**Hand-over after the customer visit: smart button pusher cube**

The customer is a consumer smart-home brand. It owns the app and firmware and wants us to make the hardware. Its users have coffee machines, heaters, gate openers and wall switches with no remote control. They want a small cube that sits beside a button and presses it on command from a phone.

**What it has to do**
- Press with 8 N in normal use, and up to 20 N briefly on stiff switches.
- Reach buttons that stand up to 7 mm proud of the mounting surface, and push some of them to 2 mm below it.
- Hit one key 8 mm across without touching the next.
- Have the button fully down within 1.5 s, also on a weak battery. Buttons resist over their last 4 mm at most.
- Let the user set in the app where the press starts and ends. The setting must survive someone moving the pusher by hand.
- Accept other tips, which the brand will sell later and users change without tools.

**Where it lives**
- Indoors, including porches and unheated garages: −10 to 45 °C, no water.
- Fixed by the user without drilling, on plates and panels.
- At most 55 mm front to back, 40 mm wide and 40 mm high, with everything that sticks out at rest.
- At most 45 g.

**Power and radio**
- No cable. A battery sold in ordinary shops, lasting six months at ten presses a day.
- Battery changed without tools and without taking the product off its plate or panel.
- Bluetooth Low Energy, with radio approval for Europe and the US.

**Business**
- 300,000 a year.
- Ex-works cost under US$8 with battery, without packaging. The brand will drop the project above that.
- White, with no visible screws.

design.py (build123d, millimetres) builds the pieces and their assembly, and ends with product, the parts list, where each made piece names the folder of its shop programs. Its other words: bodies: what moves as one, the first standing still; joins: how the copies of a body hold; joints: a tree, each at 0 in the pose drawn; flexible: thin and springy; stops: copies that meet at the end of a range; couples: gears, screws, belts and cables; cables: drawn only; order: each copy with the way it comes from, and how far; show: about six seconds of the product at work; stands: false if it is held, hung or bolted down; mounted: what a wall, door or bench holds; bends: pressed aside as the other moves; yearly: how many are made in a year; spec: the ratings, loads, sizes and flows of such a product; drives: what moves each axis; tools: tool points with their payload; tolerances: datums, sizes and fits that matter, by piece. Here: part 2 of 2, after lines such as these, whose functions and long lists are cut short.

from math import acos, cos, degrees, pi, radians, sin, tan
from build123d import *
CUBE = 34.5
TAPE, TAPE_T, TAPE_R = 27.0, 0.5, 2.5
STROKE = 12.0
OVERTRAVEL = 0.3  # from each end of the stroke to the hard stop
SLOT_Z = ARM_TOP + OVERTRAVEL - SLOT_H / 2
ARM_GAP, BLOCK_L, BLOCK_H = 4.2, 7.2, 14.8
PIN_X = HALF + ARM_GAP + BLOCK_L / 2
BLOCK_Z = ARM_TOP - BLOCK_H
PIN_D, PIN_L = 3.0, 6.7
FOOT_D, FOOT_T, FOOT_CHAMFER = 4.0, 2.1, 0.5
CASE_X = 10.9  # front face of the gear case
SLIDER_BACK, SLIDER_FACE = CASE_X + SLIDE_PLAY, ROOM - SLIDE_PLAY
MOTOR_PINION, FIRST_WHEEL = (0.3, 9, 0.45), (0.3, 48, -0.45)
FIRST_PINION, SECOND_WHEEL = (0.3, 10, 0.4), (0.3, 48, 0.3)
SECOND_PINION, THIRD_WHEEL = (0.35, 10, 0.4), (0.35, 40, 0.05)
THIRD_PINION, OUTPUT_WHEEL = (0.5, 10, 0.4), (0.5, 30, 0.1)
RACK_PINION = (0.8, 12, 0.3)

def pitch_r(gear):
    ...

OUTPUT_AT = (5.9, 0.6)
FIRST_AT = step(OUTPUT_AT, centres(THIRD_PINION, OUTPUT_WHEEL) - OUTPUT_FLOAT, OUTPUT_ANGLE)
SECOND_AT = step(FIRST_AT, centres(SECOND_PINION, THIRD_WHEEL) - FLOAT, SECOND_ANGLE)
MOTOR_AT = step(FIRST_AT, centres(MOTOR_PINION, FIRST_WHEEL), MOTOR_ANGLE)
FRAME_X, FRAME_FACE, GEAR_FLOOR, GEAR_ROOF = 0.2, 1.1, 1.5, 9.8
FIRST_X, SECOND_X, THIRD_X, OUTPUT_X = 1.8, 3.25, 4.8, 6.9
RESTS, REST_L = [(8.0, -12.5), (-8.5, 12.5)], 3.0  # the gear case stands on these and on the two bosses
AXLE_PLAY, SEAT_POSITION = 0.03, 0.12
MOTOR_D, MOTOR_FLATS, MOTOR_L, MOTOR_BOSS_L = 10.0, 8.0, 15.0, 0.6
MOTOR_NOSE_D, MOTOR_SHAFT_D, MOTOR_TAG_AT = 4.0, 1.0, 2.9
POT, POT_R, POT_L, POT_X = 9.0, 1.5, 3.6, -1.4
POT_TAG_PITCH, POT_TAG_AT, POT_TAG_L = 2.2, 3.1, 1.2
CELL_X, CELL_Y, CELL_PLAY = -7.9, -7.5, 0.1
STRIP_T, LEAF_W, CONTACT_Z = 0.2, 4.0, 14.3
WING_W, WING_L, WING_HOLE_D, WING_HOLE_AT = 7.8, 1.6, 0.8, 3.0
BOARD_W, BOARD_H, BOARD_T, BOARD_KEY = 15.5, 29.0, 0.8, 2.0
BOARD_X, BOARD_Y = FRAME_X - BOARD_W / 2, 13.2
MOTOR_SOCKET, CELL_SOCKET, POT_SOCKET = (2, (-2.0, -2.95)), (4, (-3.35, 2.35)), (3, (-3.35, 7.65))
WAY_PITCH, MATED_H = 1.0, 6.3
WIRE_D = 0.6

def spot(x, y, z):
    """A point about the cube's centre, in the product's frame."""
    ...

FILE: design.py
def wire(socket, way, colour, *route):
    """A lead from a way of a plug (1 is rearmost) along (point, direction) pairs."""
    ways, (along, z) = socket
    start = (BOARD_X + along + (way - (ways + 1) / 2) * WAY_PITCH, BOARD_Y - BOARD_T - MATED_H, z)
    return {"d": WIRE_D, "finish": f"{colour} plastic",
            "through": [["body", spot(*point), list(heading)] for point, heading in [(start, (0, -1, 0)), *route]]}


def hinge(name, x, at):
    return {"name": name, "type": "hinge", "on": "body", "moves": name, "at": spot(x, *at), "axis": [1, 0, 0]}


def mesh(follows, drive, follower, driver, between):
    return {"follows": follows, "drive": drive, "ratio": -driver[1] / follower[1], "between": between}


def moulded(folder, material, finish):
    return {"folder": folder, "material": material, "finish": finish}


def gear_seats(face_x, bush_x, pins_x):
    """Tolerances of one half of the gearbox: its pin seats are placed from its bush."""
    return {"datums": [[face_x, *RESTS[0]], [bush_x, *OUTPUT_AT], [pins_x, *SECOND_AT]],
            "features": [{"at": [pins_x, *at], "position": SEAT_POSITION} for at in (FIRST_AT, SECOND_AT)]}


def connector(name, finish, grams):
    return {"bought": name, "material": "PA6", "finish": finish, "grams": grams}


ARM = "Arm with rack slider-1"
MOTOR = "M20 brushed DC motor 3 V, 12000 rpm, 0.9 mNm and 0.6 A at stall, with 9-tooth pinion and leads"
POTENTIOMETER = "9 mm servo potentiometer 5k, carbon track, 210 degrees, with locating lug and leads"
REAR, FRONT, BAY, DOWN = [-1, 0, 0], [1, 0, 0], [0, -1, 0], [0, 0, -1]
FOOT_AT = spot(PIN_X, 0, BLOCK_Z - PIN_L - FOOT_T)
WING_X, WING_Y, WING_Z = FRAME_X - WING_L / 2, CELL_Y + WING_HOLE_AT, CONTACT_Z - STRIP_T
POT_TAG_X, POT_TAG_Z = POT_X - POT_TAG_AT, OUTPUT_AT[1] + POT / 2 + POT_TAG_L
MOTOR_TAG_X, MOTOR_TAG_Z = FRAME_X - MOTOR_L - MOTOR_BOSS_L + 0.1, MOTOR_AT[1] + 0.6

product = {
    "name": "Smart button pusher robot",
    "yearly": 300000,
    "pieces": {
        "Shell": moulded("shell", "ABS", "#f1f1f4 plastic"),
        "Rear cover": moulded("rear_cover", "ABS", "#f1f1f4 plastic"),
        "Arm with rack slider": moulded("arm", "acetal (POM)", "#f1f1f4 plastic"),
        "Push pin": moulded("push_pin", "ABS", "#f1f1f4 plastic"),
        "Frame": moulded("frame", "PBT-GF30", "light grey plastic"),
        "Gear case": moulded("gear_case", "PBT-GF30", "#f1f1f4 plastic"),  # it shows through the slot when the arm is down, as does the output pinion
        "First gear": moulded("first_gear", "PA6", "#e8e0c8 plastic"),
        "Second gear": moulded("second_gear", "acetal (POM)", "white plastic"),
        "Third gear": moulded("third_gear", "PBT-GF30", "white plastic"),
        "Output gear": moulded("output_gear", "PA6-GF30", "#e8e0c8 plastic"),
        "Output pinion": moulded("output_pinion", "PA6-GF30", "#f1f1f4 plastic"),
        # Double-sided acrylic foam tape
        "Mounting tape": {"folder": "tape", "material": "foam", "finish": "white foam"},
        "Cell contact": {"folder": "cell_contact", "material": "spring steel", "finish": "nickel", "flexible": True},
        "Control board": {"folder": "board", "material": "FR4", "finish": "green plastic"},
        "Motor": {"bought": MOTOR, "material": "steel", "finish": "zinc steel", "grams": 4.8},
        "Motor rotor": {"bought": MOTOR, "material": "brass", "finish": "brass", "grams": 0.2},
        "Potentiometer": {"bought": POTENTIOMETER, "material": "PA6", "finish": "#8fd060 plastic", "grams": 0.5},
        "Potentiometer shaft": {"bought": POTENTIOMETER, "material": "steel", "finish": "steel", "grams": 0.1},
        "CR2 cell": {"bought": "CR2 lithium primary cell 3 V 0.8 Ah", "material": "steel", "finish": "#2858a8 plastic", "grams": 11},
        "Pull ribbon": {"bought": "woven polyester ribbon 5 x 0.1, cut to 38, with an adhesive end", "material": "fabric", "finish": "red fabric", "grams": 0.02, "flexible": True},
        "Motor socket": connector("JST SH socket BM02B-SRSS-TB, 2 ways, 1 A", "#e8e0c8 plastic", 0.06),
        "Supply socket": connector("JST SH socket BM04B-SRSS-TB, 4 ways, 1 A", "#e8e0c8 plastic", 0.1),
        "Sensor socket": connector("JST SH socket BM03B-SRSS-TB, 3 ways, 1 A", "#e8e0c8 plastic", 0.08),
        "Motor plug": connector("JST SH plug SHR-02V-S-B on two 30 AWG leads", "white plastic", 0.08),
        "Supply plug": connector("JST SH plug SHR-04V-S-B on two 30 AWG leads", "white plastic", 0.12),
        "Sensor plug": connector("JST SH plug SHR-03V-S-B on three 30 AWG leads", "white plastic", 0.1),
        "Gear pin": {"bought": "ISO2338 1x10"},
        "Screw": {"bought": "TAPPING 1.7x6"},
    },
    "bodies": {
        "body": ["Shell-1"],
        "arm": [ARM, "Push pin-1"],
        "output": ["Output gear-1", "Output pinion-1", "Potentiometer shaft-1"],
        "third gear": ["Third gear-1"],
        "second gear": ["Second gear-1"],
        "first gear": ["First gear-1"],
        "rotor": ["Motor rotor-1"],
    },
    "joins": [
        ["Rear cover-1", "Shell-1", "snap"],
        ["Mounting tape-1", "Shell-1", "glue"],  # by its own adhesive
        ["Pull ribbon-1", "Frame-1", "glue"],
        ["Potentiometer-1", "Frame-1", "snap"],
        # Pips, barbs and crush ribs are drawn at their height before fitting
        ["Push pin-1", ARM, "press"],
        ["Output pinion-1", "Output gear-1", "press"],
        ["Potentiometer shaft-1", "Output gear-1", "press"],
        ["Motor-1", "Frame-1", "press"],
        ["Cell contact-1", "Frame-1", "press"],
        ["Cell contact-2", "Frame-1", "press"],
        *[[f"{name} socket-1", "Control board-1", "solder"] for name in ("Motor", "Supply", "Sensor")],
        # Plugs are held by the friction of their contacts, and can be pulled
        *[[f"{name} plug-1", f"{name} socket-1", "press"] for name in ("Motor", "Supply", "Sensor")],
    ],
    "joints": [
        {"name": "press", "type": "slide", "on": "body", "moves": "arm", "at": spot(SLIDER_FACE, 0, SLOT_Z), "axis": DOWN, "range": [-OVERTRAVEL, STROKE + OVERTRAVEL]},
        hinge("output", OUTPUT_X, OUTPUT_AT),
        hinge("third gear", THIRD_X, FIRST_AT),
        hinge("second gear", SECOND_X, SECOND_AT),
        hinge("first gear", FIRST_X, FIRST_AT),
        hinge("rotor", FRAME_X, MOTOR_AT),
    ],
    # At the line's last test the controller creeps to both stops and stores the wiper's readings there.
    # In use it slows to 5 mm/s for the last millimetre, coasts 0.1 mm, and keeps within the stroke.
    "stops": [{"joint": "press", "at": STROKE + OVERTRAVEL, "between": [ARM, "Gear case-1"]}, {"joint": "press", "at": -OVERTRAVEL, "between": [ARM, "Shell-1"]}],
    "couples": [
        {"follows": "output", "drive": "press", "ratio": degrees(1 / pitch_r(RACK_PINION)), "between": ["Output pinion-1", ARM]},
        mesh("third gear", "output", THIRD_PINION, OUTPUT_WHEEL, ["Third gear-1", "Output gear-1"]),
        mesh("second gear", "third gear", SECOND_PINION, THIRD_WHEEL, ["Second gear-1", "Third gear-1"]),
        mesh("first gear", "second gear", FIRST_PINION, SECOND_WHEEL, ["First gear-1", "Second gear-1"]),
        mesh("rotor", "first gear", MOTOR_PINION, FIRST_WHEEL, ["Motor rotor-1", "First gear-1"]),
    ],
    # Cell, fuse, driver, shunt and leads add 1.3 ohm to the motor's 5: it stalls at 0.48 A and 0.71 mN m on a fresh cell.
    # 0.71 mN m x 307 x 0.66 = 0.144 N m at the output wheel; greased bushes (0.91), rack (0.95) and guide (0.85) leave 22 N at the foot.
    # The controller reads the current, ends a press at 9 N as delivered (0.08 MPa at the tape's edge) and at 20 N at the most,
    # and eases off for a held press.
    # The speed is that without load; at 8 N it is 12 mm/s.
    "drives": [{"joint": "press", "by": ["Motor-1", "Motor rotor-1"], "rated": 8, "peak": 20, "speed": 19.6, "brake": False}],
    "tools": [{"on": "Push pin-1", "at": FOOT_AT, "payload_kg": 0}],
    "bends": [["Cell contact-1", "CR2 cell-1"], ["Cell contact-2", "CR2 cell-1"]],
    # One rail: 3 V from the CR2 cell, 0.48 A at stall, on ways 1 (minus) and 4 (plus) of the supply plug, behind a 0.75 A
    # resettable fuse against shorts and a P-channel transistor that blocks a reversed cell.
    # Controller: an nRF52832 Bluetooth module, which runs the maker's firmware and the position loop.
    # Motor: the motor plug, from a DRV8837 bridge (1.8 A) over a 0.1 ohm shunt. The bridge is woken through a capacitor,
    # so it falls asleep within 7 s even if the controller hangs.
    # Potentiometer: the sensor plug; a pin of its own feeds it during a move, and the wiper is read as a share of the rail, so a sag doesn't shift it.
    # Pairing button and lamp lie along the board's rear edge, and are used with the cover off.
    # There is no brake, fan or stop button.
    "cables": [
        wire(CELL_SOCKET, 4, "red", ((-8.6, 2.0, 0.2), (0.3, -0.3, -1)), ((-5.5, 0.8, -4.6), (1, -0.4, -0.6)), ((-1.4, -1.2, -8.6), (0.3, -0.2, -1)),
             ((-0.5, -3.1, -12.0), (0, -1, -1)), ((WING_X, WING_Y, -WING_Z), (0, -0.4, -1))),
        wire(CELL_SOCKET, 1, "black", ((-10.6, 1.8, 4.6), (1, -0.4, 0.5)), ((-5.5, 0.8, 6.4), (1, -0.3, 0.4)), ((-1.6, -1.2, 10.0), (0.4, -0.4, 1)),
             ((WING_X, WING_Y, WING_Z), (0, -1, 0.9))),
        wire(POT_SOCKET, 3, "orange", ((-7.6, 3.1, 9.0), (1, 0, 0.15)), ((POT_TAG_X, OUTPUT_AT[0] - POT_TAG_PITCH, POT_TAG_Z), DOWN)),
        wire(POT_SOCKET, 2, "yellow", ((-8.0, 2.8, 10.2), (1, 0.1, 0.2)), ((POT_TAG_X, OUTPUT_AT[0], POT_TAG_Z), DOWN)),
        wire(POT_SOCKET, 1, "brown", ((-9.2, 2.4, 11.0), (1, 0, 0.3)), ((-5.2, 6.0, 10.6), (0.3, 1, -0.5)), ((POT_TAG_X, OUTPUT_AT[0] + POT_TAG_PITCH, POT_TAG_Z), DOWN)),
        wire(MOTOR_SOCKET, 1, "white", ((-12.8, 3.0, -2.9), (-1, -0.2, -0.25)), ((MOTOR_TAG_X, 2.5, -6.4), DOWN), ((MOTOR_TAG_X, MOTOR_AT[0] - MOTOR_TAG_AT, MOTOR_TAG_Z), DOWN)),
        wire(MOTOR_SOCKET, 2, "blue", ((-11.8, 2.8, -1.4), (-1, 0, 0.1)), ((-15.0, 5.8, -3.4), (-0.2, 1, -0.9)), ((MOTOR_TAG_X, MOTOR_AT[0] + MOTOR_TAG_AT, MOTOR_TAG_Z), DOWN)),
    ],
    # Motor, potentiometer and the pair of contacts come to the line with their leads and plugs on, so nothing is soldered here.
    # Grease: 0.1 g of PTFE grease on pins, teeth and bushes before the gear case goes on, and on rack and guide before the arm goes in.
    # Timing: a pin through pinion and gear case holds the output while the potentiometer is pressed on, and is then drawn;
    # the train keeps that place, and the drive goes in with the arm held up against a 0.3 mm shim in the slot.
    "order": [
        {"put": ["Shell-1"]},
        {"put": [ARM], "from": REAR, "travel": 50},
        {"group": "drive", "steps": [
            {"put": ["Frame-1"]},
            {"put": ["Gear pin-1", "Gear pin-2"], "from": FRONT, "travel": 15},
            {"put": ["Motor-1", "Motor rotor-1"], "from": REAR, "travel": 20},
            {"put": ["First gear-1"], "from": FRONT, "travel": 15},
            {"put": ["Second gear-1"], "from": FRONT, "travel": 15},
            {"put": ["Third gear-1"], "from": FRONT, "travel": 15},
            {"put": ["Output gear-1"], "from": FRONT, "travel": 15},
            {"put": ["Gear case-1"], "from": FRONT, "travel": 15},
            {"put": ["Screw-1", "Screw-2"], "from": FRONT, "travel": 12},
            {"put": ["Output pinion-1"], "from": FRONT, "travel": 8},
            {"put": ["Potentiometer-1", "Potentiometer shaft-1"], "from": REAR, "travel": 25},
            {"put": ["Cell contact-1", "Cell contact-2"], "from": REAR, "travel": 25},
            {"group": "board", "steps": [
                {"put": ["Control board-1"]},
                {"put": ["Motor socket-1", "Supply socket-1", "Sensor socket-1"], "from": BAY, "travel": 6},
            ]},
            {"put": ["@board"], "from": REAR, "travel": 20},
            {"put": ["Motor plug-1", "Supply plug-1", "Sensor plug-1"], "from": BAY, "travel": 25},
            {"put": ["Pull ribbon-1"], "from": REAR, "travel": 20},
        ]},
        {"put": ["@drive"], "from": REAR, "travel": 35},
        {"put": ["Screw-3", "Screw-4"], "from": REAR, "travel": 35},
        {"put": ["Push pin-1"], "from": [0, 1, 0], "travel": 10},
        {"put": ["CR2 cell-1"], "from": REAR, "travel": 20},
        {"put": ["Rear cover-1"], "from": REAR, "travel": 8},
        {"put": ["Mounting tape-1"], "from": DOWN, "travel": 5},
    ],
    "show": [
        {"move": {"press": STROKE}, "seconds": 1.0},
        {"move": {"press": STROKE}, "seconds": 0.6},
        {"move": {"press": 0}, "seconds": 1.0},
        {"move": {"press": STROKE / 2}, "seconds": 0.8},
        {"move": {"press": STROKE}, "seconds": 0.8},
        {"move": {"press": STROKE}, "seconds": 0.6},
        {"move": {"press": 0}, "seconds": 1.2},
    ],
    "tolerances": {"Frame": gear_seats(FRAME_X, FRAME_X, FRAME_FACE), "Gear case": gear_seats(CASE_X, CASE_X - 0.5, CASE_X - 0.5)},
    "stands": False,  # it is taped down in use
    "mounted": ["Mounting tape-1"],
    "spec": {
        "size": [CUBE + ARM_GAP + BLOCK_L, CUBE, CUBE + TAPE_T],
        "grams": 38,
        "volts": 3,
        "celsius": [-10, 45],
        "loads": [{"on": "Push pin-1", "newtons": 20, "way": [0, 0, 1], "at": FOOT_AT}],
    },
}
